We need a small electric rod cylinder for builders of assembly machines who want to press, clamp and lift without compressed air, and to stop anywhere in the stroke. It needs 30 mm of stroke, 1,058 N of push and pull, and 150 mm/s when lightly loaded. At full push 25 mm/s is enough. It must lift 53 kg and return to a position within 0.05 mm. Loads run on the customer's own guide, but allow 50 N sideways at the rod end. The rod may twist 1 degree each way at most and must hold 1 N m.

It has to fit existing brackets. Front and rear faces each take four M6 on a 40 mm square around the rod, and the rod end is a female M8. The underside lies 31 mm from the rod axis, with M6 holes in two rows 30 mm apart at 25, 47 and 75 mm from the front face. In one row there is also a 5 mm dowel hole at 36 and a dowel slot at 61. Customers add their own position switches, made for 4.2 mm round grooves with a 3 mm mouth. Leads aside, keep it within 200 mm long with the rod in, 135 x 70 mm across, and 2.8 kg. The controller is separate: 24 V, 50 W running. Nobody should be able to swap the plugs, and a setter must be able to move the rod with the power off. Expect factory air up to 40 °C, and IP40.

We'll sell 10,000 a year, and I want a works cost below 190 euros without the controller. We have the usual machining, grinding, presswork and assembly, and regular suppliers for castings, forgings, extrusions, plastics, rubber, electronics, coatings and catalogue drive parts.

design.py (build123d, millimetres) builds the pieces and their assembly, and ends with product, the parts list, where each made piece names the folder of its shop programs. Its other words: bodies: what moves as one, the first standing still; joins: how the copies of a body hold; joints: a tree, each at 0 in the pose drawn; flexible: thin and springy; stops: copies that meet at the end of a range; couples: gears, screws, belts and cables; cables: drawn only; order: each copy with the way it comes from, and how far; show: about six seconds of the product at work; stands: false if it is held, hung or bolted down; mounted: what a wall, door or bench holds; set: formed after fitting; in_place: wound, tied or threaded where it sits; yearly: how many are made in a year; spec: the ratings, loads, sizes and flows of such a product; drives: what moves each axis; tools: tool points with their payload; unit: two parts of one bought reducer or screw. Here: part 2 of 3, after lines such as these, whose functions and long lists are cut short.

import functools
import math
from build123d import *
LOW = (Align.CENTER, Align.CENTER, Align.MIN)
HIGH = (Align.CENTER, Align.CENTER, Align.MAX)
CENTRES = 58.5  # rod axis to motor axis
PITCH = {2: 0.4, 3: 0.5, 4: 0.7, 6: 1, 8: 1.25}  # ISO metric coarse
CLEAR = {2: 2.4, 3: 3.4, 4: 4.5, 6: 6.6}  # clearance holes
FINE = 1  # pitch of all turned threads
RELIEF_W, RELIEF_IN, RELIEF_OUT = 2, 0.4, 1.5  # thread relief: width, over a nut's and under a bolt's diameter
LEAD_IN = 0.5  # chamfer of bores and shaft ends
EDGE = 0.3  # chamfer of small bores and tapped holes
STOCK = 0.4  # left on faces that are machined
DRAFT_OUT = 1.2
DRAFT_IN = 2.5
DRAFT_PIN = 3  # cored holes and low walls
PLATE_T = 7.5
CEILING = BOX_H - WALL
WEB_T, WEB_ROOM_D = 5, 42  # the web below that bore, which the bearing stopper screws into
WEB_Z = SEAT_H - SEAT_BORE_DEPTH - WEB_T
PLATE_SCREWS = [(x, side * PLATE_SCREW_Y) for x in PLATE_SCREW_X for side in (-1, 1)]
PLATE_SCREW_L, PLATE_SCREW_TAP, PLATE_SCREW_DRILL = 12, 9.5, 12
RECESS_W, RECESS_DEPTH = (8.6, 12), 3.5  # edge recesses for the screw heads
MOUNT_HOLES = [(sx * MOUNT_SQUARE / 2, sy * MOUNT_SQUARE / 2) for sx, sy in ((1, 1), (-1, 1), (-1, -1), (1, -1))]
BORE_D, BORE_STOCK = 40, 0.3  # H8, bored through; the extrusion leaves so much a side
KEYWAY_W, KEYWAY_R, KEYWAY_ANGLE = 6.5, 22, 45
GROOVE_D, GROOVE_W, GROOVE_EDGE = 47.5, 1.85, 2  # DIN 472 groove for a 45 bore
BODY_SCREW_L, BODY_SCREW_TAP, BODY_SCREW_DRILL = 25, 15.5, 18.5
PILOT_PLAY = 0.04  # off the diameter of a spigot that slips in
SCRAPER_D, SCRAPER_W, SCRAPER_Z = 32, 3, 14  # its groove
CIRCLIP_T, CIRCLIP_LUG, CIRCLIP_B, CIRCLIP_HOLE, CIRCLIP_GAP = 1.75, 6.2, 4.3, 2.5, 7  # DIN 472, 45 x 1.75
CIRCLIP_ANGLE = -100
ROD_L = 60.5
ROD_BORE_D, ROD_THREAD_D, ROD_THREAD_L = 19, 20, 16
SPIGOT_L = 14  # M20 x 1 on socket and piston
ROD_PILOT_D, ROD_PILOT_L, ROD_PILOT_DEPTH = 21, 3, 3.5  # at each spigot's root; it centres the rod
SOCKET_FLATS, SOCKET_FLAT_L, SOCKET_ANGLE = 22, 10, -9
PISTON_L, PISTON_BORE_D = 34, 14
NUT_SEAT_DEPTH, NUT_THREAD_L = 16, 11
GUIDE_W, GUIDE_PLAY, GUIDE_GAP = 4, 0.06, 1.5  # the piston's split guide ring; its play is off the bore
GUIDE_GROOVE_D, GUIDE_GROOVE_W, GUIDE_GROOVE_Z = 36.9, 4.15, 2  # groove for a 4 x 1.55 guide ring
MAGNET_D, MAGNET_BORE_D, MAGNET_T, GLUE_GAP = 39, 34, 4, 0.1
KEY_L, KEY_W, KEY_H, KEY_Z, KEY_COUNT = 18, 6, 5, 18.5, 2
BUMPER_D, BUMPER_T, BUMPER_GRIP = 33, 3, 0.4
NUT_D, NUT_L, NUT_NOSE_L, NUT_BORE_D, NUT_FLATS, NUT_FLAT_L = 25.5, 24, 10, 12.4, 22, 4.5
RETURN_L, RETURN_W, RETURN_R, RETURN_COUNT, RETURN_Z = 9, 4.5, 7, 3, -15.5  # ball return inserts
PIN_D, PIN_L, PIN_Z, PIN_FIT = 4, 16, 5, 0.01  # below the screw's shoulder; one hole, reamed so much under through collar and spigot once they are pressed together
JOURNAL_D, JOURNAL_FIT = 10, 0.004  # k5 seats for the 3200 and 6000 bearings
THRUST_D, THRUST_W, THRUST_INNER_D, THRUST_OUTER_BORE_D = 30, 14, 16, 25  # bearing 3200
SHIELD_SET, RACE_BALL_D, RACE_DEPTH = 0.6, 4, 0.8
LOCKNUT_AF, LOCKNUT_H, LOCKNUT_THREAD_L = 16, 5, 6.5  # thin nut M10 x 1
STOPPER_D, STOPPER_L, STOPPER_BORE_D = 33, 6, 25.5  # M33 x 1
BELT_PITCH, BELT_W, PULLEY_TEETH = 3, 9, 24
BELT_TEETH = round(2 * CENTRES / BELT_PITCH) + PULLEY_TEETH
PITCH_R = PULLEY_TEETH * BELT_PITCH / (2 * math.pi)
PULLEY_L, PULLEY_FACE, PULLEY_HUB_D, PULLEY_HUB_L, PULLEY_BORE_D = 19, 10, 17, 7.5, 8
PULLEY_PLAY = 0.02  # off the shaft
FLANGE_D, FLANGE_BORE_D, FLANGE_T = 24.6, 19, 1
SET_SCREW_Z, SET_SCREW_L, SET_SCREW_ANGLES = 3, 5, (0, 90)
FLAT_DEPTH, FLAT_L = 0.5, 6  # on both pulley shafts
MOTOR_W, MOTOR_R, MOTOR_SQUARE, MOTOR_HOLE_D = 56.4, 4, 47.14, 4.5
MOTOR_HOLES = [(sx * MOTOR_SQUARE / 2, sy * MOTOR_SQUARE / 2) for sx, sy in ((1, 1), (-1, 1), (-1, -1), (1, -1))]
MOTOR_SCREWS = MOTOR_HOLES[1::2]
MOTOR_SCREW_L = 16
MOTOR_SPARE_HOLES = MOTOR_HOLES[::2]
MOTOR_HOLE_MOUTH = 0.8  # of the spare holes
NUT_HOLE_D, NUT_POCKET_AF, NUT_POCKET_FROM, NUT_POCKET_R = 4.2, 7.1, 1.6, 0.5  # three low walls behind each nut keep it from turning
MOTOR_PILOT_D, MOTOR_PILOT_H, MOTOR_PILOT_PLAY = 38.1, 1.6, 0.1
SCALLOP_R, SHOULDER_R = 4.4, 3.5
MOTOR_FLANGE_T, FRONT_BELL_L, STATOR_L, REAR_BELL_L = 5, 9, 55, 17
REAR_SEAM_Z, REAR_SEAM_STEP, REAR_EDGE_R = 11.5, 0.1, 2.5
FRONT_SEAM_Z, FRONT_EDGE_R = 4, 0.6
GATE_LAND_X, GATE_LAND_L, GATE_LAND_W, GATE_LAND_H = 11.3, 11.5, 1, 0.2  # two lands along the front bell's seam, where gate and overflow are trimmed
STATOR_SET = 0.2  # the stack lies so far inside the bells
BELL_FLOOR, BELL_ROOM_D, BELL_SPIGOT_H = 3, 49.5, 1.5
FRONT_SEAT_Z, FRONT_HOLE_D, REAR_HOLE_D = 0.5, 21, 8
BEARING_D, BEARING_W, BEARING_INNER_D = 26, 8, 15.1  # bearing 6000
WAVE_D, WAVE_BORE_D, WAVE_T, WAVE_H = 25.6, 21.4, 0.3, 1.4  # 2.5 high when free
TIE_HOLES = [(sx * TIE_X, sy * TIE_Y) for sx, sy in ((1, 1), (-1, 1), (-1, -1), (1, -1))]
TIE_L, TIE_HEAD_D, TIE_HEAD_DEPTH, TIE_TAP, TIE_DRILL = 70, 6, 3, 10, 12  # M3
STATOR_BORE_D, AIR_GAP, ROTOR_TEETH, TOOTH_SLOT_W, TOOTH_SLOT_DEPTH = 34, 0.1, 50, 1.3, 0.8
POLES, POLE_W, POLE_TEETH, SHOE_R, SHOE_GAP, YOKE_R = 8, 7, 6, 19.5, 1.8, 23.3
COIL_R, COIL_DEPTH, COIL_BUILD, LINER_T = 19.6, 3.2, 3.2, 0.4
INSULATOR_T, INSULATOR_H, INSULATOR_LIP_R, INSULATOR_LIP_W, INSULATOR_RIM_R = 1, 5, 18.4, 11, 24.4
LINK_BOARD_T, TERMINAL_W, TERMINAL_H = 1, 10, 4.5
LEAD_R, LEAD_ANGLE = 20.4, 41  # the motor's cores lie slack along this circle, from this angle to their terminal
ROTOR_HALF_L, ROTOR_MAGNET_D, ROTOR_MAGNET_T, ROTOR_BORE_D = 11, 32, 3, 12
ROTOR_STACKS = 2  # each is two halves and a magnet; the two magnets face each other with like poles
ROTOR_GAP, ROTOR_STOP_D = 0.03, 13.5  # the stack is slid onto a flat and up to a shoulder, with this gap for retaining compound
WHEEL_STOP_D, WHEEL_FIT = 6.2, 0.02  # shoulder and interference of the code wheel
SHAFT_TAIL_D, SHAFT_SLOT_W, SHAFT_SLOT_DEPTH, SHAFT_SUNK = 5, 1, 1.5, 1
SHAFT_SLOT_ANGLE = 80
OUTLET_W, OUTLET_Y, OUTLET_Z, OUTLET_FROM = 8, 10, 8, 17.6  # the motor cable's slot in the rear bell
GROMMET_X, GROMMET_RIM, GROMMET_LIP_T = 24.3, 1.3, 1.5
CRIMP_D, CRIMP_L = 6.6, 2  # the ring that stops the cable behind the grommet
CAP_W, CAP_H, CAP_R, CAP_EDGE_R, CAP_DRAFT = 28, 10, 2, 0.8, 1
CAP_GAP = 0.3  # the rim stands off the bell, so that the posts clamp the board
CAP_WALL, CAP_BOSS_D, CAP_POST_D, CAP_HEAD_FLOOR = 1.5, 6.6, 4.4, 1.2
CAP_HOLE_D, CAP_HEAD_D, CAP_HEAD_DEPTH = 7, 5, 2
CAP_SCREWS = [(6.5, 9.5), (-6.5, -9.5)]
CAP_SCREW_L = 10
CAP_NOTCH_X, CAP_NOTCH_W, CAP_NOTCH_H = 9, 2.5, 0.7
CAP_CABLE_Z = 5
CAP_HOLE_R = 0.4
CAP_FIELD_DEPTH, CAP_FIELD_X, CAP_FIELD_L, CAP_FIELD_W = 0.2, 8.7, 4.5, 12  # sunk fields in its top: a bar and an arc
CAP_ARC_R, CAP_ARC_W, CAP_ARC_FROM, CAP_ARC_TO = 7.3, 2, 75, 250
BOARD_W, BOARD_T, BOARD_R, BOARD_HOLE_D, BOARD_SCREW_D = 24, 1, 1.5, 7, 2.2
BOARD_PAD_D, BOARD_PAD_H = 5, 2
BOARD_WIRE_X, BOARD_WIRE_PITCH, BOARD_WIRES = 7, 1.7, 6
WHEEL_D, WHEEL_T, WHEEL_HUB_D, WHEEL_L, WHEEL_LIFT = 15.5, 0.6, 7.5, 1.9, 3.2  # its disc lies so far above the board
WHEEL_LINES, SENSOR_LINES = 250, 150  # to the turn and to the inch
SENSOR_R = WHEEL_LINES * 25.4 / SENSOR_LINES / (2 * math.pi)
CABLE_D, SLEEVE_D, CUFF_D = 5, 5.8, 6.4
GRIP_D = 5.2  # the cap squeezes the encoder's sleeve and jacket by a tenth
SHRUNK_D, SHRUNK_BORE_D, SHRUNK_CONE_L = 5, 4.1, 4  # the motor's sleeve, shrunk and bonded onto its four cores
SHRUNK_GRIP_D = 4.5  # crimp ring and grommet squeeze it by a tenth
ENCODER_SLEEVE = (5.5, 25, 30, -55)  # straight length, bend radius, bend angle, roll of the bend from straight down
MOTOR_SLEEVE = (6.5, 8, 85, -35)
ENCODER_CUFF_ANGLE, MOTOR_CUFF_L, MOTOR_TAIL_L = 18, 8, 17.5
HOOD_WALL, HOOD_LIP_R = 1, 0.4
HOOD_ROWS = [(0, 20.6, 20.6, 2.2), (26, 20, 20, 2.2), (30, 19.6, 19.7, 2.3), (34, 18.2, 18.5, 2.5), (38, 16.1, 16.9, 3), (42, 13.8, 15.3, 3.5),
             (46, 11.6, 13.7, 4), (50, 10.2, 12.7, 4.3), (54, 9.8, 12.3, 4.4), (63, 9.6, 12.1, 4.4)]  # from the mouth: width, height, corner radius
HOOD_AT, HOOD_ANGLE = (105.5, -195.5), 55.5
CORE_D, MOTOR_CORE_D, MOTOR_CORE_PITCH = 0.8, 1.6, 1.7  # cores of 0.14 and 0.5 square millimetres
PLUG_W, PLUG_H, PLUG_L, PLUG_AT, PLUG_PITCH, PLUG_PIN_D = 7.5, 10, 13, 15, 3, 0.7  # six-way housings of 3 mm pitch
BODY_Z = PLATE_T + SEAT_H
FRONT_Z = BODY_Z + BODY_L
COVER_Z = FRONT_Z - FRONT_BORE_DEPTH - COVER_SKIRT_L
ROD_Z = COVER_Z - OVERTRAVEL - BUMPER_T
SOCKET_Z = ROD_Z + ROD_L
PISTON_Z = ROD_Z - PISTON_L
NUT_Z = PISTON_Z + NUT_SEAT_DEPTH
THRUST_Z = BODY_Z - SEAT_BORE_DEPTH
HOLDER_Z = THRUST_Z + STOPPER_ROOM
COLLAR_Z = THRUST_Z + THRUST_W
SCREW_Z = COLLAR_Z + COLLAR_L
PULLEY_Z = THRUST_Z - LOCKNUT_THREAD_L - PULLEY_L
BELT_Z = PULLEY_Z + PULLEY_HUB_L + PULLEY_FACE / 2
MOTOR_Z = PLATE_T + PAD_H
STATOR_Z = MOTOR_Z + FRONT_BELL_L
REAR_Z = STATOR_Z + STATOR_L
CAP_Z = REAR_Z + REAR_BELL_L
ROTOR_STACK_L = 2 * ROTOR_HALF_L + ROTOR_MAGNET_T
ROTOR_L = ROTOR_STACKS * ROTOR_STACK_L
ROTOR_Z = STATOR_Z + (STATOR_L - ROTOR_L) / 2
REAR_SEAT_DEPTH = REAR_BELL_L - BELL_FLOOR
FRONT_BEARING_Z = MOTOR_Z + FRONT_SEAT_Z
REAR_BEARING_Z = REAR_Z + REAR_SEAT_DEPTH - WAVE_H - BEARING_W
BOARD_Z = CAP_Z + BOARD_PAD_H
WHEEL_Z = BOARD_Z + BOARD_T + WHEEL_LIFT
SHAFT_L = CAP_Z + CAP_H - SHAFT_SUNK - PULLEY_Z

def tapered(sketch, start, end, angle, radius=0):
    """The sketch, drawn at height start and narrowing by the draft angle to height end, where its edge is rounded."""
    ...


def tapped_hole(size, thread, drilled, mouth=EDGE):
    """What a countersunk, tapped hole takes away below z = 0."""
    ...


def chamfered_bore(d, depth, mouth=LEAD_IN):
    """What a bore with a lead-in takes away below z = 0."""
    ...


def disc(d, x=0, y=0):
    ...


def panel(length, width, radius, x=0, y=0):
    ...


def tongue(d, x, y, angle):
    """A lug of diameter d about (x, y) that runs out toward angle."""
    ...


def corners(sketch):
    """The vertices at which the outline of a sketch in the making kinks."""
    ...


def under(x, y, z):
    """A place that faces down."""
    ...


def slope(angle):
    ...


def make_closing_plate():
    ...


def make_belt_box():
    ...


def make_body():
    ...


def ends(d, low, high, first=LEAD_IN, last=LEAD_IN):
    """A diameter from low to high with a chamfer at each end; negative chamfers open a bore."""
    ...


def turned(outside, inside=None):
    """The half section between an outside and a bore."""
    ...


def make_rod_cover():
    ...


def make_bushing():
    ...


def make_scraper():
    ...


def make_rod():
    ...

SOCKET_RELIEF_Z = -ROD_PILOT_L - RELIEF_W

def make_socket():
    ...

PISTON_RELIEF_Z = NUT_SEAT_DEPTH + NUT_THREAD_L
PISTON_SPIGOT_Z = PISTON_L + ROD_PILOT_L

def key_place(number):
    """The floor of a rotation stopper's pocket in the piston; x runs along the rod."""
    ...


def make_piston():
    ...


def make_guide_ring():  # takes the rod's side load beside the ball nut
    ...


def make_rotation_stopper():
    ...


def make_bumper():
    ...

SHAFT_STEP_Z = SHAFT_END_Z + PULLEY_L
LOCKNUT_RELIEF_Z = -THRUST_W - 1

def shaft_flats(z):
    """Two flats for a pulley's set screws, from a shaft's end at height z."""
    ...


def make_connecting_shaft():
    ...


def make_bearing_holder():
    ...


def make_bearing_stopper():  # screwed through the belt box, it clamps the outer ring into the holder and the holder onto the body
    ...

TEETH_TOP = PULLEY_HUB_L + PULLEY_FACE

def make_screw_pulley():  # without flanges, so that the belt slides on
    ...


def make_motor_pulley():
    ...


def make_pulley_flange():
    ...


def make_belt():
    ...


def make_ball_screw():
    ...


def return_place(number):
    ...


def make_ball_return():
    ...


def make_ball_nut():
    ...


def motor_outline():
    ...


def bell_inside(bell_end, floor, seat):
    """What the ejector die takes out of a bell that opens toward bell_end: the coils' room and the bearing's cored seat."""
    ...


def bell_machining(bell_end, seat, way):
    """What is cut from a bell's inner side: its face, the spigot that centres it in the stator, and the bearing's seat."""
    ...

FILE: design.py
def front_bell_outside():
    """The flange and pilot as the cover die forms them, with stock."""
    with BuildPart(mode=Mode.PRIVATE) as flange:
        add(tapered(panel(MOTOR_W, MOTOR_W, MOTOR_R), FRONT_SEAM_Z, -STOCK, DRAFT_OUT))
        for side in (-1, 1):
            add(tapered(panel(GATE_LAND_L, 2 * GATE_LAND_H, GATE_LAND_H / 2, side * GATE_LAND_X, -MOTOR_W / 2), FRONT_SEAM_Z, FRONT_SEAM_Z - GATE_LAND_W, DRAFT_OUT))
        add(tapered(disc(MOTOR_PILOT_D + 2 * STOCK), -STOCK, -MOTOR_PILOT_H, DRAFT_PIN))
        add(tapered(disc(FRONT_HOLE_D), -MOTOR_PILOT_H, FRONT_SEAT_Z + STOCK, DRAFT_PIN), mode=Mode.SUBTRACT)
        for x, y in TIE_HOLES:
            add(tapered(disc(TIE_HEAD_D - STOCK, x, y), -STOCK, TIE_HEAD_DEPTH - STOCK, DRAFT_PIN), mode=Mode.SUBTRACT)
    return flange.part


def nut_place(x, y):
    """A motor nut's place about the motor's axis; a flat faces that axis, along x."""
    return Location((x, y), math.degrees(math.atan2(-y, -x)))


def front_bell_casting():
    spigot, room = bell_inside(FRONT_BELL_L, BELL_FLOOR, FRONT_SEAT_Z)
    with BuildSketch(mode=Mode.PRIVATE) as outline:
        add(motor_outline())
        with Locations(*[nut_place(x, y) for x, y in MOTOR_SCREWS]):  # half pockets for the nuts
            with Locations((NUT_POCKET_FROM, 0)):
                Rectangle(SCALLOP_R, 2 * (SCALLOP_R + NUT_POCKET_FROM), align=(Align.MIN, Align.CENTER))
            RegularPolygon(NUT_POCKET_AF / 2, 6, major_radius=False, rotation=30, mode=Mode.SUBTRACT)
        fillet(corners(outline), NUT_POCKET_R)
    with BuildPart(mode=Mode.PRIVATE) as bell:
        add(front_bell_outside())
        add(tapered(panel(MOTOR_W, MOTOR_W, MOTOR_R), FRONT_SEAM_Z, MOTOR_FLANGE_T, DRAFT_OUT, FRONT_EDGE_R))
        add(tapered(outline.sketch, FRONT_SEAM_Z, FRONT_BELL_L + STOCK, DRAFT_OUT))
        add(spigot)
        add(room, mode=Mode.SUBTRACT)
        for x, y in TIE_HOLES:
            add(tapered(disc(CLEAR[3] - EDGE, x, y), FRONT_BELL_L + STOCK, TIE_HEAD_DEPTH - STOCK, DRAFT_IN), mode=Mode.SUBTRACT)
        for x, y in MOTOR_HOLES:
            add(tapered(disc(NUT_HOLE_D - STOCK, x, y), MOTOR_FLANGE_T, -STOCK, DRAFT_PIN), mode=Mode.SUBTRACT)
    return bell.part


def make_front_bell():
    with BuildPart() as bell:
        add(front_bell_casting())
        add(bell_machining(FRONT_BELL_L, FRONT_SEAT_Z, 1), mode=Mode.SUBTRACT)
        revolve(turned(ends(2 * MOTOR_W, -MOTOR_PILOT_H, 0, 0, 0), ends(MOTOR_PILOT_D, -MOTOR_PILOT_H, 0, EDGE, 0)), Axis.Z, mode=Mode.SUBTRACT)  # NEMA 23 face and pilot
        with Locations(*[(x, y, MOTOR_FLANGE_T) for x, y in MOTOR_SPARE_HOLES]):  # NEMA 23 hole square
            add(chamfered_bore(MOTOR_HOLE_D, MOTOR_FLANGE_T, MOTOR_HOLE_MOUTH), mode=Mode.SUBTRACT)
        with Locations(*[(x, y, MOTOR_FLANGE_T) for x, y in MOTOR_SCREWS]):  # without a chamfer, so that the nuts bear fully
            Hole(NUT_HOLE_D / 2, MOTOR_FLANGE_T)
        with Locations(*[under(x, y, 0) for x, y in TIE_HOLES]):
            CounterBoreHole(CLEAR[3] / 2, TIE_HEAD_D / 2, TIE_HEAD_DEPTH)
    return bell.part


def outlet_section(grow=0, floor=0):
    """The U of the motor cable's slot, seen along x, from height floor up."""
    lean = OUTLET_Z * slope(DRAFT_PIN)
    radius = OUTLET_W / 2 + grow
    with BuildSketch(Plane.YZ, mode=Mode.PRIVATE) as section:
        with BuildLine():
            foot = radius + lean * (1 - floor / OUTLET_Z)
            Polyline((radius, OUTLET_Z), (foot, floor), (-foot, floor), (-radius, OUTLET_Z))
            ThreePointArc((-radius, OUTLET_Z), (0, OUTLET_Z + radius), (radius, OUTLET_Z))
        make_face()
    return section.sketch


def outlet(start, end, floor=0):
    """The slot between two values of x; its inner part is wider, and ends in the drafted ledge that the grommet's lip bears on."""
    ledge = Plane((GROMMET_X + GROMMET_LIP_T, 0, OUTLET_Z), z_dir=(1, 0, slope(DRAFT_IN)))
    with BuildPart(mode=Mode.PRIVATE) as slot:
        extrude(Pos(start, 0) * outlet_section(GROMMET_RIM, floor), amount=end - start, dir=(1, 0, 0))
        split(bisect_by=ledge, keep=Keep.BOTTOM)
        extrude(Pos(start, 0) * outlet_section(floor=floor), amount=end - start, dir=(1, 0, 0))
    return slot.part


def rear_bell_outside():
    """The bell's crown as the cover die forms it, above the seam."""
    with BuildSketch(mode=Mode.PRIVATE) as seam:
        add(motor_outline())
        offset(amount=-REAR_SEAM_STEP)
    with BuildPart(mode=Mode.PRIVATE) as crown:
        add(tapered(seam.sketch, REAR_SEAM_Z, REAR_BELL_L, DRAFT_OUT, REAR_EDGE_R))
        for x, y in CAP_SCREWS:  # carry the encoder board
            add(tapered(disc(BOARD_PAD_D, x, y), REAR_BELL_L, REAR_BELL_L + BOARD_PAD_H, DRAFT_PIN))
        saddle = panel(CAP_WALL, GRIP_D - STOCK, LEAD_IN, (CAP_W - CAP_WALL) / 2)  # grips the encoder cable against the cap
        add(tapered(saddle, REAR_BELL_L, REAR_BELL_L + CAP_CABLE_Z - GRIP_D / 2, DRAFT_PIN))
        add(tapered(disc(REAR_HOLE_D), REAR_BELL_L, REAR_SEAT_DEPTH - STOCK, DRAFT_PIN), mode=Mode.SUBTRACT)
    return crown.part


def rear_bell_casting():
    spigot, room = bell_inside(0, REAR_BELL_L - BELL_FLOOR, REAR_SEAT_DEPTH)
    with BuildPart(mode=Mode.PRIVATE) as bell:
        add(rear_bell_outside())
        add(tapered(motor_outline(), REAR_SEAM_Z, -STOCK, DRAFT_OUT))
        add(spigot)
        add(room, mode=Mode.SUBTRACT)
        with Locations((0, OUTLET_Y)):
            add(outlet(OUTLET_FROM, MOTOR_W, -STOCK), mode=Mode.SUBTRACT)
    return bell.part


def make_rear_bell():
    with BuildPart() as bell:
        add(rear_bell_casting())
        add(bell_machining(0, REAR_SEAT_DEPTH, -1), mode=Mode.SUBTRACT)
        with Locations(*[under(x, y, 0) for x, y in TIE_HOLES]):
            add(tapped_hole(3, TIE_TAP, TIE_DRILL), mode=Mode.SUBTRACT)
        with Locations(*[(x, y, REAR_BELL_L + BOARD_PAD_H) for x, y in CAP_SCREWS]):  # M2
            Hole(2 / 2, BOARD_PAD_H + BELL_FLOOR)
    return bell.part


def make_stator():
    with BuildSketch(mode=Mode.PRIVATE) as slots:  # between eight poles with toothed shoes
        RegularPolygon(YOKE_R, POLES, major_radius=False, rotation=180 / POLES)
        Circle(SHOE_R, mode=Mode.SUBTRACT)
        with PolarLocations(YOKE_R, POLES):
            Rectangle(YOKE_R, POLE_W, mode=Mode.SUBTRACT)
        with PolarLocations(SHOE_R, POLES, 180 / POLES):
            Rectangle(POLE_W, SHOE_GAP)
        Circle(STATOR_BORE_D / 2)
        step = 360 / ROTOR_TEETH
        with Locations(*[Rot(0, 0, 360 / POLES * p + step * (t - POLE_TEETH / 2)) * Pos(STATOR_BORE_D / 2, 0) for p in range(POLES) for t in range(1, POLE_TEETH)]):
            Rectangle(2 * TOOTH_SLOT_DEPTH, TOOTH_SLOT_W)
    with BuildPart() as stator:
        with BuildSketch():
            add(motor_outline())
            offset(amount=-STATOR_SET)
            add(slots.sketch, mode=Mode.SUBTRACT)
            with Locations(*TIE_HOLES):
                Circle(CLEAR[3] / 2, mode=Mode.SUBTRACT)
        extrude(amount=STATOR_L)
    return stator.part


def make_coil():
    width, length = POLE_W + 2 * LINER_T, STATOR_L + 2 * INSULATOR_T
    with BuildPart() as coil:
        with BuildSketch(Plane.YZ.offset(COIL_R)):
            RectangleRounded(width + 2 * COIL_BUILD, length + 2 * COIL_BUILD, COIL_BUILD + LINER_T)
            RectangleRounded(width, length, LINER_T, mode=Mode.SUBTRACT)
        extrude(amount=COIL_DEPTH)
    return coil.part


def make_insulator():
    with BuildPart() as insulator:
        with BuildSketch():
            Circle(INSULATOR_RIM_R)
            Circle(INSULATOR_RIM_R - INSULATOR_T / 2, mode=Mode.SUBTRACT)
            with PolarLocations(INSULATOR_LIP_R, POLES):
                Rectangle(INSULATOR_RIM_R - INSULATOR_LIP_R - EDGE, POLE_W, align=(Align.MIN, Align.CENTER))
        extrude(amount=INSULATOR_T)
        with PolarLocations(INSULATOR_LIP_R, POLES):
            Box(COIL_R - INSULATOR_LIP_R, INSULATOR_LIP_W, INSULATOR_H, align=(Align.MIN, Align.CENTER, Align.MIN))
    return insulator.part


def make_connection_board():  # joins the coils into two phases
    with BuildPart() as board:
        Cylinder(COIL_R + COIL_DEPTH, LINK_BOARD_T, align=LOW)
        Hole(INSULATOR_LIP_R)
        with Locations((0, INSULATOR_LIP_R, LINK_BOARD_T)):  # the motor cable's terminal, away from its outlet
            Box(TERMINAL_W, COIL_R + COIL_DEPTH - INSULATOR_LIP_R, TERMINAL_H, align=(Align.CENTER, Align.MIN, Align.MIN))
    return board.part


def make_rotor_half():  # its teeth stand a quarter pitch off the flat in its bore, so the half that is turned over is half a pitch off
    with BuildPart() as half:
        with BuildSketch():
            Circle(STATOR_BORE_D / 2 - AIR_GAP)
            with PolarLocations(STATOR_BORE_D / 2 - AIR_GAP, ROTOR_TEETH, 90 / ROTOR_TEETH):
                Rectangle(2 * TOOTH_SLOT_DEPTH, TOOTH_SLOT_W, mode=Mode.SUBTRACT)
            Circle(ROTOR_BORE_D / 2, mode=Mode.SUBTRACT)
            with Locations((ROTOR_BORE_D / 2 - FLAT_DEPTH, 0)):
                Rectangle(2 * FLAT_DEPTH, ROTOR_BORE_D, align=(Align.MIN, Align.CENTER))
        extrude(amount=ROTOR_HALF_L)
        chamfer([edge for face in half.faces().filter_by(Plane.XY) for edge in face.inner_wires()[0].edges()], EDGE)
    return half.part


def ring(d, bore, height):
    with BuildPart(mode=Mode.PRIVATE) as part:
        Cylinder(d / 2, height, align=LOW)
        Hole(bore / 2)
    return part.part


def make_rotor_magnet():
    return ring(ROTOR_MAGNET_D, ROTOR_BORE_D + 1, ROTOR_MAGNET_T)


# Pulley seat, front journal, rotor seat, the rotor's shoulder, rear journal, the code wheel's shoulder and the tail
SHAFT_STEPS = [z - PULLEY_Z for z in (PULLEY_Z + PULLEY_L, FRONT_BEARING_Z + BEARING_W, ROTOR_Z + ROTOR_L, REAR_BEARING_Z, REAR_BEARING_Z + BEARING_W + LEAD_IN, WHEEL_Z)]
SHAFT_DIAMETERS = (PULLEY_BORE_D - PULLEY_PLAY, JOURNAL_D + JOURNAL_FIT, ROTOR_BORE_D - ROTOR_GAP, ROTOR_STOP_D, JOURNAL_D + JOURNAL_FIT, WHEEL_STOP_D, SHAFT_TAIL_D + WHEEL_FIT)
SHAFT_SEATS = (0, 1, 2, 4, 6)  # those that are ground
ROTOR_FLAT_R = (ROTOR_BORE_D - ROTOR_GAP) / 2 - FLAT_DEPTH


def motor_shaft_outside(stock=0):
    d, z = [size + 2 * stock * (k in SHAFT_SEATS) for k, size in enumerate(SHAFT_DIAMETERS)], SHAFT_STEPS
    return (ends(d[0], 0, z[0], last=0) + ends(d[1], z[0], z[1], EDGE, 0) + ends(d[2], z[1], z[2], EDGE, 0) + ends(d[3], z[2], z[3], 0, EDGE)
            + ends(d[4], z[3], z[4], 0, EDGE) + ends(d[5], z[4], z[5], 0, 0) + ends(d[6], z[5], SHAFT_L, 0, EDGE))


def make_motor_shaft():
    with BuildPart() as shaft:
        revolve(turned(motor_shaft_outside()), Axis.Z)
        add(shaft_flats(0), mode=Mode.SUBTRACT)
        with Locations((0, ROTOR_FLAT_R, SHAFT_STEPS[1])):  # drives the rotor
            Box(ROTOR_BORE_D, ROTOR_BORE_D, SHAFT_STEPS[2] - SHAFT_STEPS[1], align=(Align.CENTER, Align.MIN, Align.MIN), mode=Mode.SUBTRACT)
        with Locations((0, 0, SHAFT_L)):  # a screwdriver turns the drive here when the power is off
            Box(2 * SHAFT_TAIL_D, SHAFT_SLOT_W, SHAFT_SLOT_DEPTH, align=HIGH, mode=Mode.SUBTRACT)
    return shaft.part


def make_grommet():
    with BuildPart() as grommet:
        add(outlet(GROMMET_X, MOTOR_W / 2))
        with Locations(Location((MOTOR_W / 2, 0, OUTLET_Z), (0, 90, 0))):
            Hole(SHRUNK_GRIP_D / 2)
    return grommet.part


def make_crimp_ring():  # closed on the sleeved cores, it leads a pull on the cable into grommet and bell
    with BuildPart() as crimp:
        revolve(turned(ends(CRIMP_D, 0, CRIMP_L, 0, 0), ends(SHRUNK_GRIP_D, 0, CRIMP_L, -EDGE, -EDGE)), Axis.Z)
    return crimp.part


# ---- Encoder
def cap_outside():
    """The cap as the cavity forms it."""
    with BuildPart(mode=Mode.PRIVATE) as cap:
        add(tapered(panel(CAP_W, CAP_W, CAP_R), CAP_GAP, CAP_H, CAP_DRAFT, CAP_EDGE_R))
        add(tapered(disc(CAP_HOLE_D), CAP_H, CAP_H - CAP_WALL, CAP_DRAFT), mode=Mode.SUBTRACT)
        fillet(cap.faces().sort_by(Axis.Z)[-1].inner_wires()[0].edges(), CAP_HOLE_R)
        with BuildSketch(Plane.XY.offset(CAP_H)):
            with BuildLine(mode=Mode.PRIVATE) as arc:
                CenterArc((0, 0), CAP_ARC_R, CAP_ARC_FROM, CAP_ARC_TO - CAP_ARC_FROM)
            SlotArc(arc.edge(), CAP_ARC_W)
            add(panel(CAP_FIELD_L, CAP_FIELD_W, LEAD_IN, CAP_FIELD_X))
        extrude(amount=-CAP_FIELD_DEPTH, mode=Mode.SUBTRACT)
        for x, y in CAP_SCREWS:
            add(tapered(disc(CAP_HEAD_D, x, y), CAP_H, CAP_H - CAP_HEAD_DEPTH, CAP_DRAFT), mode=Mode.SUBTRACT)
    return cap.part


def make_encoder_cap():
    clamp_z, boss_z = BOARD_PAD_H + BOARD_T, CAP_H - CAP_HEAD_DEPTH - CAP_HEAD_FLOOR
    with BuildPart(mode=Mode.PRIVATE) as room:
        add(tapered(panel(CAP_W - 2 * CAP_WALL, CAP_W - 2 * CAP_WALL, 1), CAP_GAP, CAP_H - CAP_WALL, CAP_DRAFT, LEAD_IN))
        for x, y in CAP_SCREWS:  # bosses that clamp the board
            add(tapered(tongue(CAP_BOSS_D, x, y, math.copysign(90, y)), CAP_H - CAP_WALL, boss_z, CAP_DRAFT), mode=Mode.SUBTRACT)
            add(tapered(disc(CAP_POST_D, x, y), boss_z, clamp_z, CAP_DRAFT), mode=Mode.SUBTRACT)
    with BuildPart() as cap:
        add(cap_outside())
        add(room.part, mode=Mode.SUBTRACT)
        for x, y in CAP_SCREWS:
            add(tapered(disc(CLEAR[2], x, y), clamp_z, CAP_H - CAP_HEAD_DEPTH, CAP_DRAFT), mode=Mode.SUBTRACT)
        with BuildSketch(Plane.YZ.offset(CAP_W / 2)):  # the encoder cable's way out
            with Locations((0, CAP_CABLE_Z)):
                Circle(GRIP_D / 2)
            Trapezoid(GRIP_D + 2 * CAP_CABLE_Z * slope(CAP_DRAFT), CAP_CABLE_Z, 90 - CAP_DRAFT, align=(Align.CENTER, Align.MIN))
        extrude(amount=-CAP_WALL - 1, mode=Mode.SUBTRACT)
        with GridLocations(2 * CAP_NOTCH_X, CAP_W, 2, 2):  # notches for a blade that lifts the cap
            Box(CAP_NOTCH_W, CAP_WALL, CAP_NOTCH_H, align=LOW, mode=Mode.SUBTRACT)
    return cap.part


def make_encoder_board():
    with BuildPart() as board:
        with BuildSketch():
            RectangleRounded(BOARD_W, BOARD_W, BOARD_R)
            Circle(BOARD_HOLE_D / 2, mode=Mode.SUBTRACT)
            with Locations(*CAP_SCREWS):
                Circle(BOARD_SCREW_D / 2, mode=Mode.SUBTRACT)
        extrude(amount=BOARD_T)
    return board.part


def make_code_wheel():
    with BuildPart() as wheel:
        Cylinder(WHEEL_D / 2, WHEEL_T, align=LOW)
        Cylinder(WHEEL_HUB_D / 2, WHEEL_L, align=LOW)
        Hole(SHAFT_TAIL_D / 2)
    return wheel.part


# ---- Pigtail
def sleeve_path(straight, radius, angle, roll, tail=0):
    """A sleeve's centre line: along x, then round a bend that hangs down, rolled about x."""
    with BuildLine(Plane.XZ.rotated((roll, 0, 0)), mode=Mode.PRIVATE) as path:
        Line((0, 0), (straight, 0))
        bend = JernArc((straight, 0), (1, 0), radius, -angle)
        if tail:
            PolarLine((straight + radius * math.sin(math.radians(angle)), radius * (math.cos(math.radians(angle)) - 1)), tail, -angle)
    return path.wire()


def make_encoder_sleeve():  # heat-shrink tube, thicker at its cuff
    path = sleeve_path(*ENCODER_SLEEVE)
    cuff = 1 - ENCODER_SLEEVE[1] * math.radians(ENCODER_CUFF_ANGLE) / path.length
    with BuildPart() as tube:
        for d, way in ((SLEEVE_D, path.trim(0, cuff)), (CUFF_D, path.trim(cuff, 1))):
            with BuildSketch(Plane(way @ 0, z_dir=way % 0)):
                Circle(d / 2)
                Circle(CABLE_D / 2, mode=Mode.SUBTRACT)
            sweep(path=way)
    return tube.part


def make_motor_sleeve():  # heat-shrink tube; a cone leads from the cores up to the cuff on the jacket
    path = sleeve_path(*MOTOR_SLEEVE)
    lap = MOTOR_TAIL_L - MOTOR_CUFF_L
    outside = ends(SHRUNK_D, 0, lap - SHRUNK_CONE_L, 0, 0) + ends(CUFF_D, lap, MOTOR_TAIL_L, 0, 0)
    inside = ends(SHRUNK_BORE_D, 0, lap - SHRUNK_CONE_L, 0, 0) + ends(CABLE_D, lap, MOTOR_TAIL_L, 0, 0)
    tail = Plane(path @ 1, z_dir=path % 1)
    with BuildPart() as tube:
        with BuildSketch(Plane.YZ):
            Circle(SHRUNK_D / 2)
            Circle(SHRUNK_BORE_D / 2, mode=Mode.SUBTRACT)
        sweep(path=path)
        revolve(tail * turned(outside, inside), Axis(tail.origin, tail.z_dir))
    return tube.part


def hood_body(wall=0):
    with BuildPart(mode=Mode.PRIVATE) as hood:
        for rows in (HOOD_ROWS[:2], HOOD_ROWS[1:-1], HOOD_ROWS[-2:]):  # mouth, shoulder and neck
            for z, width, height, radius in rows:
                with BuildSketch(Plane.XY.offset(z)):
                    RectangleRounded(width - 2 * wall, height - 2 * wall, radius - wall)
            loft()
    return hood.part


def make_hood():
    with BuildPart() as hood:
        add(hood_body())
        add(hood_body(HOOD_WALL), mode=Mode.SUBTRACT)
        fillet(hood.faces().sort_by(Axis.Z)[0].edges(), HOOD_LIP_R)
    return hood.part


def plug(key_y):
    """A six-way cable plug with its pins in a shroud; the rib at key_y lets only its own socket on."""
    with BuildPart(mode=Mode.PRIVATE) as housing:
        Box(PLUG_W, PLUG_H, PLUG_L, align=LOW)
        Box(PLUG_W - 1, PLUG_H - 1, PLUG_L / 2, align=LOW, mode=Mode.SUBTRACT)
        with Locations((PLUG_W / 2 - LEAD_IN, key_y)):
            Box(1, 1, PLUG_L / 2, align=LOW)
        with Locations((0, 0, 1)):
            with GridLocations(PLUG_PITCH, PLUG_PITCH, 2, 3):
                Box(PLUG_PIN_D, PLUG_PIN_D, PLUG_L / 2, align=LOW)
        with Locations((0, PLUG_H / 2, PLUG_L / 5)):  # catch for the socket's latch
            Box(PLUG_PITCH, 2, 2, align=LOW)
    return housing.part


def make_motor_plug():
    return plug(PLUG_PITCH / 2)


def make_encoder_plug():
    return plug(-PLUG_PITCH / 2)


# ---- Standard parts
def make_circlip():
    outer = GROOVE_D / 2
    reach, across = outer - CIRCLIP_LUG + CIRCLIP_HOLE, CIRCLIP_GAP / 2 + CIRCLIP_HOLE
    turn = math.asin(across / reach)
    with BuildPart() as circlip:
        with BuildSketch() as flat:
            Circle(outer + CIRCLIP_B)
            with Locations((0, -0.2 * CIRCLIP_B)):
                Circle(outer - 0.8 * CIRCLIP_B, mode=Mode.SUBTRACT)  # the ring thins toward its lugs
            with Locations(Rot(0, 0, math.degrees(turn)) * Pos(-CIRCLIP_GAP / 4, -outer)):
                Rectangle(2 * CIRCLIP_HOLE + CIRCLIP_GAP / 2, 2 * CIRCLIP_LUG)
            mirror(about=Plane.YZ)
            Circle(outer, mode=Mode.INTERSECT)
            Rectangle(CIRCLIP_GAP, 2 * outer, align=(Align.CENTER, Align.MAX), mode=Mode.SUBTRACT)
            fillet(flat.vertices(), 0.2 * CIRCLIP_B)
            with Locations(*[(side * across, -reach * math.cos(turn)) for side in (-1, 1)]):
                Circle(CIRCLIP_HOLE / 2, mode=Mode.SUBTRACT)
        extrude(amount=CIRCLIP_T)
    return circlip.part

def make_piston_magnet():  # works the switches in the body's grooves
    return ring(MAGNET_D, MAGNET_BORE_D, MAGNET_T)


def ball_rows(inner_d, width, rows, play=0):
    """The rings that a bearing's balls sweep out; they run in the inner ring's races."""
    ball = RACE_BALL_D / 2
    with BuildPart(mode=Mode.PRIVATE) as balls:
        with Locations(*[(0, 0, width * (2 * k + 1) / (2 * rows)) for k in range(rows)]):
            Torus(inner_d / 2 + ball - RACE_DEPTH, ball + play)
    return balls.part


def outer_ring(d, shoulder_d, inner_d, width, rows):
    """A bearing's outer ring with its balls and shields; the shields lie a little below its faces."""
    bore = ends(shoulder_d, 0, SHIELD_SET, 0, 0) + ends(inner_d + SHIELD_SET, SHIELD_SET, width - SHIELD_SET, 0, 0) + ends(shoulder_d, width - SHIELD_SET, width, 0, 0)
    with BuildPart(mode=Mode.PRIVATE) as part:
        revolve(turned(ends(d, 0, width, EDGE, EDGE), bore), Axis.Z)
        add(ball_rows(inner_d, width, rows))
    return part.part


def inner_ring(inner_d, width, rows):
    with BuildPart(mode=Mode.PRIVATE) as part:
        revolve(turned(ends(inner_d, 0, width, 0, 0), ends(JOURNAL_D, 0, width, -EDGE, -EDGE)), Axis.Z)
        add(ball_rows(inner_d, width, rows, PILOT_PLAY / 2), mode=Mode.SUBTRACT)
    return part.part


def make_screw_bearing_outer():
    return outer_ring(THRUST_D, THRUST_OUTER_BORE_D, THRUST_INNER_D, THRUST_W, 2)


def make_screw_bearing_inner():
    return inner_ring(THRUST_INNER_D, THRUST_W, 2)


def make_motor_bearing_outer():
    return outer_ring(BEARING_D, WAVE_BORE_D, BEARING_INNER_D, BEARING_W, 1)


def make_motor_bearing_inner():
    return inner_ring(BEARING_INNER_D, BEARING_W, 1)


def make_wave_washer():
    rise = (WAVE_H - WAVE_T) / 2
    turns = [math.radians(a) for a in range(0, 360, 10)]
    rims = [Edge.make_spline([(d / 2 * math.cos(a), d / 2 * math.sin(a), rise * (1 + math.cos(3 * a))) for a in turns], periodic=True) for d in (WAVE_BORE_D, WAVE_D)]
    with BuildPart() as washer:
        extrude(Face.make_surface_from_curves(*rims), amount=WAVE_T, dir=(0, 0, 1))
    return washer.part


def make_parallel_pin():
    with BuildPart() as pin:
        revolve(turned(ends(PIN_D, 0, PIN_L, PIN_D / 10, PIN_D / 10)), Axis.Z)
    return pin.part


CAP_HEADS = {4: (7, 4, 3), 6: (10, 6, 5)}  # ISO 4762: head diameter, height, key
PAN_HEADS = {2: (4, 1.6), 3: (5.6, 2.4), 4: (8, 3.1)}  # ISO 7045: head diameter, height
NUT_AF, NUT_H = 7, 3.2  # ISO 4032 M4
SET_SCREW_KEY = 1.5  # ISO 4026 M3


def make_cap_screw(size, length):
    head, height, key = CAP_HEADS[size]
    with BuildPart() as screw:
        revolve(turned(ends(size, -length, 0, size / 10, 0) + ends(head, 0, height, 0, size / 10)), Axis.Z)
        with BuildSketch(Plane.XY.offset(height)):
            RegularPolygon(key / 2, 6, major_radius=False)
        extrude(amount=-0.55 * height, mode=Mode.SUBTRACT)
    return screw.part


def make_pan_screw(size, length):
    head, height = PAN_HEADS[size]
    with BuildPart() as screw:
        revolve(turned(ends(size, -length, 0, size / 10, 0) + ends(head, 0, height, 0, 0)), Axis.Z)
        fillet(screw.edges().sort_by(Axis.Z)[-1], 0.55 * height)
        with BuildSketch(Plane.XY.offset(height)):  # cross recess
            Rectangle(size, size / 4)
            Rectangle(size / 4, size)
        extrude(amount=-0.55 * height, mode=Mode.SUBTRACT)
    return screw.part


def make_set_screw():
    with BuildPart() as screw:
        revolve(turned(ends(3, -SET_SCREW_L, 0, 0.35, 0)), Axis.Z)
        with BuildSketch():
            RegularPolygon(SET_SCREW_KEY / 2, 6, major_radius=False)
        extrude(amount=-2, mode=Mode.SUBTRACT)
    return screw.part


def make_nut(size, flats, height):
    across = flats / math.cos(math.radians(30))
    rise = (across - flats) / 2 * slope(30)
    with BuildPart() as nut:
        with BuildSketch():
            RegularPolygon(flats / 2, 6, major_radius=False)
        extrude(amount=height)
        revolve(turned([(flats, 0), (across + 0.1, rise), (across + 0.1, height - rise), (flats, height)], ends(size, 0, height, 0, 0)), Axis.Z, mode=Mode.INTERSECT)
    return nut.part


# ---- Places
def on_rod(z, angle=0):
    return Location((0, 0, z), (0, 0, angle))


def on_motor(z, angle=0):
    return Location((CENTRES, 0, z), (0, 0, angle))


def set_screw_place(angle):
    return Rot(0, 0, angle) * Location((PULLEY_BORE_D / 2 - FLAT_DEPTH + SET_SCREW_L, 0, SET_SCREW_Z), (0, 90, 0))


MOTOR_ANGLE = 360 / PULLEY_TEETH * round(SHAFT_SLOT_ANGLE * PULLEY_TEETH / 360)  # a whole number of teeth
SCREW_ANGLE = 90 - math.degrees((BELT_TEETH * BELT_PITCH - CENTRES) % BELT_PITCH / PITCH_R)  # meets the belt's teeth
SCREW_PULLEY, MOTOR_PULLEY = on_rod(PULLEY_Z, SCREW_ANGLE), on_motor(PULLEY_Z, MOTOR_ANGLE)
HALF_PLACES = [Pos(), under(0, 0, ROTOR_STACK_L), under(0, 0, ROTOR_STACK_L + ROTOR_HALF_L), Pos(0, 0, ROTOR_L - ROTOR_HALF_L)]  # north, south, south, north: the teeth of like poles stand in line
PISTON = on_rod(PISTON_Z, KEYWAY_ANGLE)
ENCODER_EXIT = Pos(CENTRES + CAP_W / 2 - CAP_WALL - LEAD_IN, 0, CAP_Z + CAP_CABLE_Z)
MOTOR_EXIT = Pos(CENTRES + GROMMET_X - CRIMP_L, OUTLET_Y, REAR_Z + OUTLET_Z)
HOOD = Location((*HOOD_AT, HOOD_ROWS[0][2] / 2), (0, 0, HOOD_ANGLE)) * Location(Plane.YZ)
PLUG_SIDE = (PLUG_W + 1) / 2

if __name__ == "__main__":
    key, bumper, insert, flange, coil, insulator, half = make_rotation_stopper(), make_bumper(), make_ball_return(), make_pulley_flange(), make_coil(), make_insulator(), make_rotor_half()
    outer, inner, set_screw, nut = make_motor_bearing_outer(), make_motor_bearing_inner(), make_set_screw(), make_nut(4, NUT_AF, NUT_H)
    body_screw, motor_screw = make_cap_screw(6, BODY_SCREW_L), make_cap_screw(4, MOTOR_SCREW_L)
    plate_screw, tie_screw, cap_screw = make_pan_screw(4, PLATE_SCREW_L), make_pan_screw(3, TIE_L), make_pan_screw(2, CAP_SCREW_L)
    assembly = Compound(children=[
        on_rod(BODY_Z) * make_body(),  # Body-1
        on_rod(PLATE_T) * make_belt_box(),  # Belt box-1
        on_rod(0) * make_closing_plate(),  # Closing plate-1
        *[under(x, y, PLATE_T + CEILING) * body_screw for x, y in MOUNT_HOLES],  # Body screw
        *[under(x, y, RECESS_DEPTH) * plate_screw for x, y in PLATE_SCREWS],  # Plate screw
        on_rod(COVER_Z) * make_rod_cover(),  # Rod cover-1
        on_rod(COVER_Z) * make_bushing(),  # Bushing-1
        on_rod(COVER_Z + SCRAPER_Z) * make_scraper(),  # Scraper-1
        on_rod(FRONT_Z - GROOVE_EDGE - CIRCLIP_T, CIRCLIP_ANGLE) * make_circlip(),  # Circlip-1
        on_rod(ROD_Z) * make_rod(),  # Rod-1
        on_rod(SOCKET_Z, SOCKET_ANGLE) * make_socket(),  # Socket-1
        PISTON * make_piston(),  # Piston-1
        *[PISTON * key_place(k) * key for k in range(KEY_COUNT)],  # Rotation stopper
        PISTON * Pos(0, 0, GUIDE_GROOVE_Z) * make_guide_ring(),  # Guide ring-1
        on_rod(ROD_Z - MAGNET_T) * make_piston_magnet(),  # Piston magnet-1
        *[on_rod(z) * bumper for z in (ROD_Z, PISTON_Z - BUMPER_T)],  # Bumper
        on_rod(NUT_Z) * make_ball_nut(),  # Ball nut-1
        *[on_rod(NUT_Z) * return_place(k) * insert for k in range(RETURN_COUNT)],  # Ball return
        on_rod(SCREW_Z, SCREW_ANGLE) * make_ball_screw(),  # Ball screw-1
        on_rod(COLLAR_Z, SCREW_ANGLE) * make_connecting_shaft(),  # Connecting shaft-1
        on_rod(SCREW_Z - PIN_Z, SCREW_ANGLE) * Location((-PIN_L / 2, 0, 0), (0, 90, 0)) * make_parallel_pin(),  # Parallel pin-1
        on_rod(HOLDER_Z) * make_bearing_holder(),  # Bearing holder-1
        on_rod(THRUST_Z) * make_screw_bearing_outer(),  # Screw bearing outer ring-1
        on_rod(THRUST_Z) * make_screw_bearing_inner(),  # Screw bearing inner ring-1
        on_rod(THRUST_Z - STOPPER_L) * make_bearing_stopper(),  # Bearing stopper-1
        on_rod(THRUST_Z - LOCKNUT_H) * make_nut(JOURNAL_D, LOCKNUT_AF, LOCKNUT_H),  # Bearing nut-1
        SCREW_PULLEY * make_screw_pulley(),  # Screw pulley-1
        MOTOR_PULLEY * make_motor_pulley(),  # Motor pulley-1
        *[MOTOR_PULLEY * Pos(0, 0, z) * flange for z in (PULLEY_HUB_L - FLANGE_T, TEETH_TOP)],  # Pulley flange
        *[place * set_screw_place(a) * set_screw for place in (SCREW_PULLEY, MOTOR_PULLEY) for a in SET_SCREW_ANGLES],  # Set screw
        on_rod(BELT_Z) * make_belt(),  # Belt-1
        on_motor(MOTOR_Z) * make_front_bell(),  # Front bell-1
        on_motor(STATOR_Z) * make_stator(),  # Stator-1
        *[on_motor(STATOR_Z + STATOR_L / 2, 360 / POLES * k) * coil for k in range(POLES)],  # Coil
        *[place * insulator for place in (under(CENTRES, 0, STATOR_Z), on_motor(REAR_Z))],  # Insulator
        on_motor(REAR_Z + INSULATOR_H) * make_connection_board(),  # Connection board-1
        on_motor(REAR_Z) * make_rear_bell(),  # Rear bell-1
        MOTOR_PULLEY * make_motor_shaft(),  # Motor shaft-1
        *[on_motor(ROTOR_Z, MOTOR_ANGLE + 90) * place * half for place in HALF_PLACES],  # Rotor half
        *[on_motor(ROTOR_Z + ROTOR_HALF_L + k * ROTOR_STACK_L) * make_rotor_magnet() for k in range(ROTOR_STACKS)],  # Rotor magnet
        *[on_motor(z) * outer for z in (FRONT_BEARING_Z, REAR_BEARING_Z)],  # Motor bearing outer ring
        *[on_motor(z) * inner for z in (FRONT_BEARING_Z, REAR_BEARING_Z)],  # Motor bearing inner ring
        on_motor(REAR_BEARING_Z + BEARING_W, 30) * make_wave_washer(),  # Wave washer-1
        *[under(CENTRES + x, y, MOTOR_Z + TIE_HEAD_DEPTH) * tie_screw for x, y in TIE_HOLES],  # Tie screw
        *[under(CENTRES + x, y, PLATE_T + CEILING) * motor_screw for x, y in MOTOR_SCREWS],  # Motor screw
        *[on_motor(MOTOR_Z + MOTOR_FLANGE_T) * nut_place(x, y) * Rot(0, 0, 30) * nut for x, y in MOTOR_SCREWS],  # Motor nut
        on_motor(BOARD_Z) * make_encoder_board(),  # Encoder board-1
        on_motor(WHEEL_Z) * make_code_wheel(),  # Code wheel-1
        on_motor(CAP_Z) * make_encoder_cap(),  # Encoder cap-1
        *[Pos(CENTRES + x, y, CAP_Z + CAP_H - CAP_HEAD_DEPTH) * cap_screw for x, y in CAP_SCREWS],  # Cap screw
        Pos(CENTRES, OUTLET_Y, REAR_Z) * make_grommet(),  # Grommet-1
        MOTOR_EXIT * Rot(0, 90, 0) * make_crimp_ring(),  # Crimp ring-1
        MOTOR_EXIT * make_motor_sleeve(),  # Motor sleeve-1
        ENCODER_EXIT * make_encoder_sleeve(),  # Encoder sleeve-1
        HOOD * make_hood(),  # Hood-1
        HOOD * Pos(-PLUG_SIDE, 0, PLUG_AT) * make_motor_plug(),  # Motor plug-1
        HOOD * Pos(PLUG_SIDE, 0, PLUG_AT) * make_encoder_plug(),  # Encoder plug-1
    ])


ENCODER_WAY, MOTOR_WAY = ENCODER_EXIT * sleeve_path(*ENCODER_SLEEVE), MOTOR_EXIT * sleeve_path(*MOTOR_SLEEVE, MOTOR_TAIL_L)
JACKET_END = 1 - MOTOR_CUFF_L / MOTOR_WAY.length  # the motor cable's jacket is bonded in its cuff; only the cores take the tight bend


def through_sleeve(path, start, end, steps, across=0, outside=0):
    """A cable's points along a stretch of a sleeve, set off across its bend and toward the bend's outside."""
    normal = (path % 0).cross(path % 1).normalized()
    stations = [start + (end - start) * k / steps for k in range(steps + 1)]
    return [["frame", list(path @ t + normal * across + (path % t).cross(normal) * outside), list(path % t)] for t in stations]


def motor_core(across, outside):
    """A core of the motor cable: from the connection board's terminal in a slack bow round the bell's boss, then through the sleeve to the jacket's end."""
    points = through_sleeve(MOTOR_WAY, 0, JACKET_END, 10, across, outside)
    _, y, z = points[0][1]
    radius = LEAD_R + y - OUTLET_Y
    last = math.degrees(math.acos(TERMINAL_W / 2 / radius))
    bow = [["frame", list(Vector(CENTRES, 0, z) + Vector(outward(a)) * radius), list(outward(a - 90))] for a in (last, (last + LEAD_ANGLE) / 2, LEAD_ANGLE)]
    return {"d": MOTOR_CORE_D, "finish": "white plastic", "through": bow + points}


def into_hood(level, side):
    """A cable's points from the hood's neck, where it lies level above the middle, to the back of its plug."""
    way = list(-Plane(HOOD).z_dir)
    spots = [(0, level, HOOD_ROWS[-1][0]), (0, level, HOOD_ROWS[-3][0]), (side, level / 2, PLUG_AT + PLUG_L)]
    return [["frame", list((HOOD * Pos(*spot)).position), way] for spot in spots]


def hanging(first, route, last):
    """A whole cable: its points in the sleeve, the free run, and its points in the hood."""
    spots = [Vector(p) for p in (first[-1][1], *route, last[0][1])]
    free = [["frame", list(b), list(((c - b).normalized() + (b - a).normalized()).normalized())] for a, b, c in zip(spots, spots[1:], spots[2:])]
    return {"d": CABLE_D, "finish": "#a9a798 plastic", "through": first + free + last}


def encoder_core(x, y):
    """A core of the encoder cable, from its hole in the board to the jacket's end."""
    jacket = ENCODER_EXIT * Pos(0, y * CORE_D / BOARD_WIRE_PITCH)
    return {"d": CORE_D, "finish": "white plastic", "through": [["frame", [CENTRES + x, y, BOARD_Z + BOARD_T], [1, 0, 1]], ["frame", list(jacket.position), [1, 0, 0]]]}


def thread(male, d, low, high, pitch=FINE):
    return {"male": male, "d": d, "pitch": pitch, "from": [0, 0, low], "to": [0, 0, high]}


def copies(name, count, first=1):
    return [f"{name}-{k}" for k in range(first, first + count)]


def put(names, way=None, travel=40):
    names = [names] if isinstance(names, str) else names
    return {"put": names, "from": list(way), "travel": travel} if way else {"put": names}


def outward(angle):
    return math.cos(math.radians(angle)), math.sin(math.radians(angle)), 0


UP, DOWN = (0, 0, 1), (0, 0, -1)
SCREW_SET = "ball screw 12 x 4, C7, thread 72 long, with round nut 25.5 x 34, M20 x 1 nose, soft spigot ground to 8 r6, undrilled"
SCREW_BEARING = "double-row angular contact ball bearing 3200-2Z, 10 x 30 x 14"
WOUND_STATOR = "wound stator for NEMA 23 hybrid stepper motor, two phases, 25 turns a pole, 24 V 3.5 A, 1.9 N m"
ROTOR = "rotor stack for NEMA 23 hybrid stepper motor, 50 teeth, halves and N42H magnet bonded as one, bore 12 with a flat, in matched pairs"
FRONT_STACK, REAR_STACK = [[*copies("Rotor half", 2, 2 * k + 1), f"Rotor magnet-{k + 1}"] for k in range(ROTOR_STACKS)]
LOCKED = [("Socket-1", "Rod-1"), ("Rod-1", "Piston-1"), ("Ball nut-1", "Piston-1"), ("Bearing nut-1", "Connecting shaft-1"), ("Bearing stopper-1", "Belt box-1"),
          *zip(copies("Set screw", 4), ["Screw pulley-1"] * 2 + ["Motor pulley-1"] * 2), *zip(copies("Motor nut", 2), copies("Motor screw", 2)),
          *[(name, "Rear bell-1") for name in copies("Tie screw", 4)]]
SILVER, CAST = "#a4a9ad paint", "grey cast aluminium"

product = {
    "name": "Electric rod actuator, size 40, 30 mm stroke",
    "yearly": 10000,
    "pieces": {
        "Body": {"folder": "body", "material": "aluminium 6063-T6", "finish": "aluminium"},
        "Belt box": {"folder": "belt_box", "material": "aluminium A380", "finish": SILVER, "threads": [thread(False, STOPPER_D, WEB_Z, WEB_Z + WEB_T)]},
        "Closing plate": {"folder": "closing_plate", "material": "aluminium A380", "finish": SILVER},
        "Rod cover": {"folder": "rod_cover", "material": "aluminium 6061-T6", "finish": "aluminium"},
        "Bushing": {"folder": "bushing", "material": "phosphor bronze", "finish": "bronze"},
        "Scraper": {"folder": "scraper", "material": "rubber NBR", "finish": "black rubber"},
        "Rod": {"folder": "rod", "material": "stainless steel 304", "finish": "chrome",
                "threads": [thread(False, ROD_THREAD_D, ROD_PILOT_DEPTH, ROD_THREAD_L), thread(False, ROD_THREAD_D, ROD_L - ROD_THREAD_L, ROD_L - ROD_PILOT_DEPTH)]},
        "Socket": {"folder": "socket", "material": "free-cutting steel 11SMnPb30", "finish": "nickel", "threads": [thread(True, ROD_THREAD_D, -SPIGOT_L, SOCKET_RELIEF_Z)]},
        "Piston": {"folder": "piston", "material": "aluminium 6061-T6", "finish": "aluminium",
                   "threads": [thread(False, ROD_THREAD_D, NUT_SEAT_DEPTH, PISTON_RELIEF_Z), thread(True, ROD_THREAD_D, PISTON_SPIGOT_Z + RELIEF_W, PISTON_L + SPIGOT_L)]},
        "Rotation stopper": {"folder": "rotation_stopper", "material": "acetal (POM)", "finish": "white plastic"},
        "Bumper": {"folder": "bumper", "material": "TPU", "finish": "#d9c58a plastic"},
        "Connecting shaft": {"folder": "connecting_shaft", "material": "free-cutting steel 11SMnPb30", "finish": "nickel", "threads": [thread(True, JOURNAL_D, SHAFT_STEP_Z, LOCKNUT_RELIEF_Z)]},
        "Bearing holder": {"folder": "bearing_holder", "material": "aluminium 6061-T6", "finish": "aluminium"},
        "Bearing stopper": {"folder": "bearing_stopper", "material": "aluminium 6061-T6", "finish": "aluminium", "threads": [thread(True, STOPPER_D, 0, STOPPER_L)]},
        "Screw pulley": {"folder": "screw_pulley", "material": "aluminium 6061-T6", "finish": "aluminium"},
        "Motor pulley": {"folder": "motor_pulley", "material": "aluminium 6061-T6", "finish": "aluminium", "set": True},
        "Pulley flange": {"folder": "pulley_flange", "material": "aluminium 5052-H32", "finish": "aluminium"},
        "Front bell": {"folder": "front_bell", "material": "aluminium A380", "finish": CAST},
        "Rear bell": {"folder": "rear_bell", "material": "aluminium A380", "finish": CAST},
        "Motor shaft": {"folder": "motor_shaft", "material": "stainless steel 303", "finish": "ground steel"},
        "Encoder board": {"folder": "encoder_board", "material": "FR4", "finish": "green"},
        "Encoder cap": {"folder": "encoder_cap", "material": "PBT-GF30", "finish": "#d8d8cc plastic"},
        "Grommet": {"folder": "grommet", "material": "rubber NBR", "finish": "black rubber"},
        "Hood": {"folder": "hood", "material": "TPE", "finish": "#70706e plastic"},
        "Ball screw": {"bought": SCREW_SET, "material": "bearing steel", "finish": "bright steel", "grams": 58},
        "Ball nut": {"bought": SCREW_SET, "material": "bearing steel", "finish": "grey steel", "grams": 82,  # its balls are left out
                     "threads": [thread(True, ROD_THREAD_D, RELIEF_W, NUT_NOSE_L)]},
        "Ball return": {"bought": SCREW_SET, "material": "acetal (POM)", "finish": "black plastic", "grams": 0.3},
        "Screw bearing outer ring": {"bought": SCREW_BEARING, "material": "bearing steel", "finish": "bright steel", "grams": 37},  # balls and shields are one with the outer ring
        "Screw bearing inner ring": {"bought": SCREW_BEARING, "material": "bearing steel", "finish": "bright steel", "grams": 13},
        "Bearing nut": {"bought": "ISO4035 M10x1"},  # with a fine thread it is sold as ISO 8675
        "Parallel pin": {"bought": f"ISO2338 {PIN_D}x{PIN_L}", "material": "stainless steel"},
        "Piston magnet": {"bought": "bonded ferrite ring magnet 39 x 34 x 4", "material": "ferrite", "finish": "dark grey plastic", "grams": 4},
        "Guide ring": {"bought": f"piston guide ring {BORE_D} x {GUIDE_GROOVE_D} x {GUIDE_W}, scarf cut", "material": "acetal (POM)", "finish": "black plastic", "grams": 1, "flexible": True},
        "Circlip": {"bought": "bore circlip DIN 472 45 x 1.75, groove 47.5 x 1.85", "material": "spring steel", "finish": "blackened spring steel", "grams": 6, "flexible": True},
        "Belt": {"bought": f"timing belt round-tooth 3 mm, {BELT_W} wide, endless, {BELT_TEETH * BELT_PITCH} long, {BELT_TEETH} teeth", "material": "rubber", "finish": "black rubber", "grams": 4, "flexible": True},
        "Stator": {"bought": WOUND_STATOR, "material": "laminated steel", "finish": "#10141e paint", "grams": 570},
        "Coil": {"bought": WOUND_STATOR, "material": "copper", "finish": "copper", "grams": 11},
        "Insulator": {"bought": WOUND_STATOR, "material": "PBT-GF30", "finish": "white plastic", "grams": 1.2},
        "Connection board": {"bought": WOUND_STATOR, "material": "FR4", "finish": "green plastic", "grams": 1.5},
        "Rotor half": {"bought": ROTOR, "material": "laminated steel", "finish": "grey steel", "grams": 61},
        "Rotor magnet": {"bought": ROTOR, "material": "neodymium", "finish": "nickel", "grams": 15},
        "Motor bearing outer ring": {"bought": "BEARING 6000"},  # balls and shields are one with the outer ring
        "Motor bearing inner ring": {"bought": "BEARING 6000"},
        "Wave washer": {"bought": "wave spring washer for bearing 6000, 25.6 x 21.4 x 0.3, 40 N", "material": "spring steel", "finish": "bright steel", "grams": 0.4, "flexible": True},
        "Code wheel": {"bought": f"reflective code wheel {WHEEL_D}, {WHEEL_LINES} lines at radius {SENSOR_R:.2f}, push-on hub, bore {SHAFT_TAIL_D}", "material": "aluminium", "finish": "chrome", "grams": 0.5},
        "Motor sleeve": {"bought": "heat-shrink sleeve 6.4, adhesive-lined, 36 long", "material": "rubber", "finish": "#66676a plastic", "grams": 0.4},
        "Crimp ring": {"bought": f"crimp ring for 5 mm cable, {CRIMP_L} long, rounded edges", "material": "brass", "finish": "brass", "grams": 0.3},
        "Encoder sleeve": {"bought": "heat-shrink sleeve 6.4, adhesive-lined, 19 long", "material": "rubber", "finish": "#66676a plastic", "grams": 0.3},
        "Motor plug": {"bought": "keyed cable plug, 6 ways, 3 mm pitch, 5 A, key A", "material": "PA6", "finish": "black plastic", "grams": 1.5},
        "Encoder plug": {"bought": "keyed cable plug, 6 ways, 3 mm pitch, 5 A, key B", "material": "PA6", "finish": "black plastic", "grams": 1.5},
        "Body screw": {"bought": f"ISO4762 M6x{BODY_SCREW_L}"},
        "Plate screw": {"bought": f"ISO7045 M4x{PLATE_SCREW_L}", "finish": "nickel"},
        "Motor screw": {"bought": f"ISO4762 M4x{MOTOR_SCREW_L}", "finish": "zinc steel"},
        "Motor nut": {"bought": "ISO4032 M4", "finish": "nickel"},
        "Tie screw": {"bought": f"pan head motor tie screw M3 x {TIE_L}, cross recess", "material": "steel", "finish": "zinc steel", "grams": 4, "threads": [thread(True, 3, -TIE_L, 0, PITCH[3])]},
        "Cap screw": {"bought": f"ISO7045 M2x{CAP_SCREW_L}"},
        "Set screw": {"bought": f"ISO4026 M3x{SET_SCREW_L}"},
    },
    "bodies": {
        "frame": ["Body-1"],
        "rod": ["Rod-1", "Socket-1", "Piston-1", "Guide ring-1", "Piston magnet-1", "Ball nut-1", *copies("Ball return", RETURN_COUNT), *copies("Rotation stopper", KEY_COUNT), *copies("Bumper", 2)],
        "screw": ["Ball screw-1", "Connecting shaft-1", "Parallel pin-1", "Screw bearing inner ring-1", "Bearing nut-1", "Screw pulley-1", *copies("Set screw", 2)],
        "rotor": ["Motor shaft-1", *FRONT_STACK, *REAR_STACK, *copies("Motor bearing inner ring", 2), "Code wheel-1", "Motor pulley-1", *copies("Pulley flange", 2), *copies("Set screw", 2, 3)],
    },
    "joins": [
        ["Bushing-1", "Rod cover-1", "press"],
        *[[name, "Piston-1", "press"] for name in copies("Rotation stopper", KEY_COUNT)],  # a push fit for assembly; in use the body's grooves keep them in
        ["Piston magnet-1", "Piston-1", "glue"],
        ["Bumper-1", "Rod-1", "press"], ["Bumper-2", "Ball nut-1", "press"],  # stretched on
        ["Ball screw-1", "Connecting shaft-1", "press"],
        *[["Parallel pin-1", name, "press"] for name in ("Connecting shaft-1", "Ball screw-1")],
        *[[*pair, "glue"] for pair in LOCKED],  # threads with removable thread locker
        ["Screw bearing inner ring-1", "Connecting shaft-1", "press"],
        *[[name, "Motor shaft-1", "glue"] for name in copies("Rotor half", 2 * ROTOR_STACKS)],
        *[[name, "Motor shaft-1", "press"] for name in (*copies("Motor bearing inner ring", 2), "Code wheel-1")],
        *[["Motor pulley-1", name, "stake"] for name in copies("Pulley flange", 2)],
        ["Motor sleeve-1", "Grommet-1", "press"], ["Crimp ring-1", "Motor sleeve-1", "crimp"],
    ],
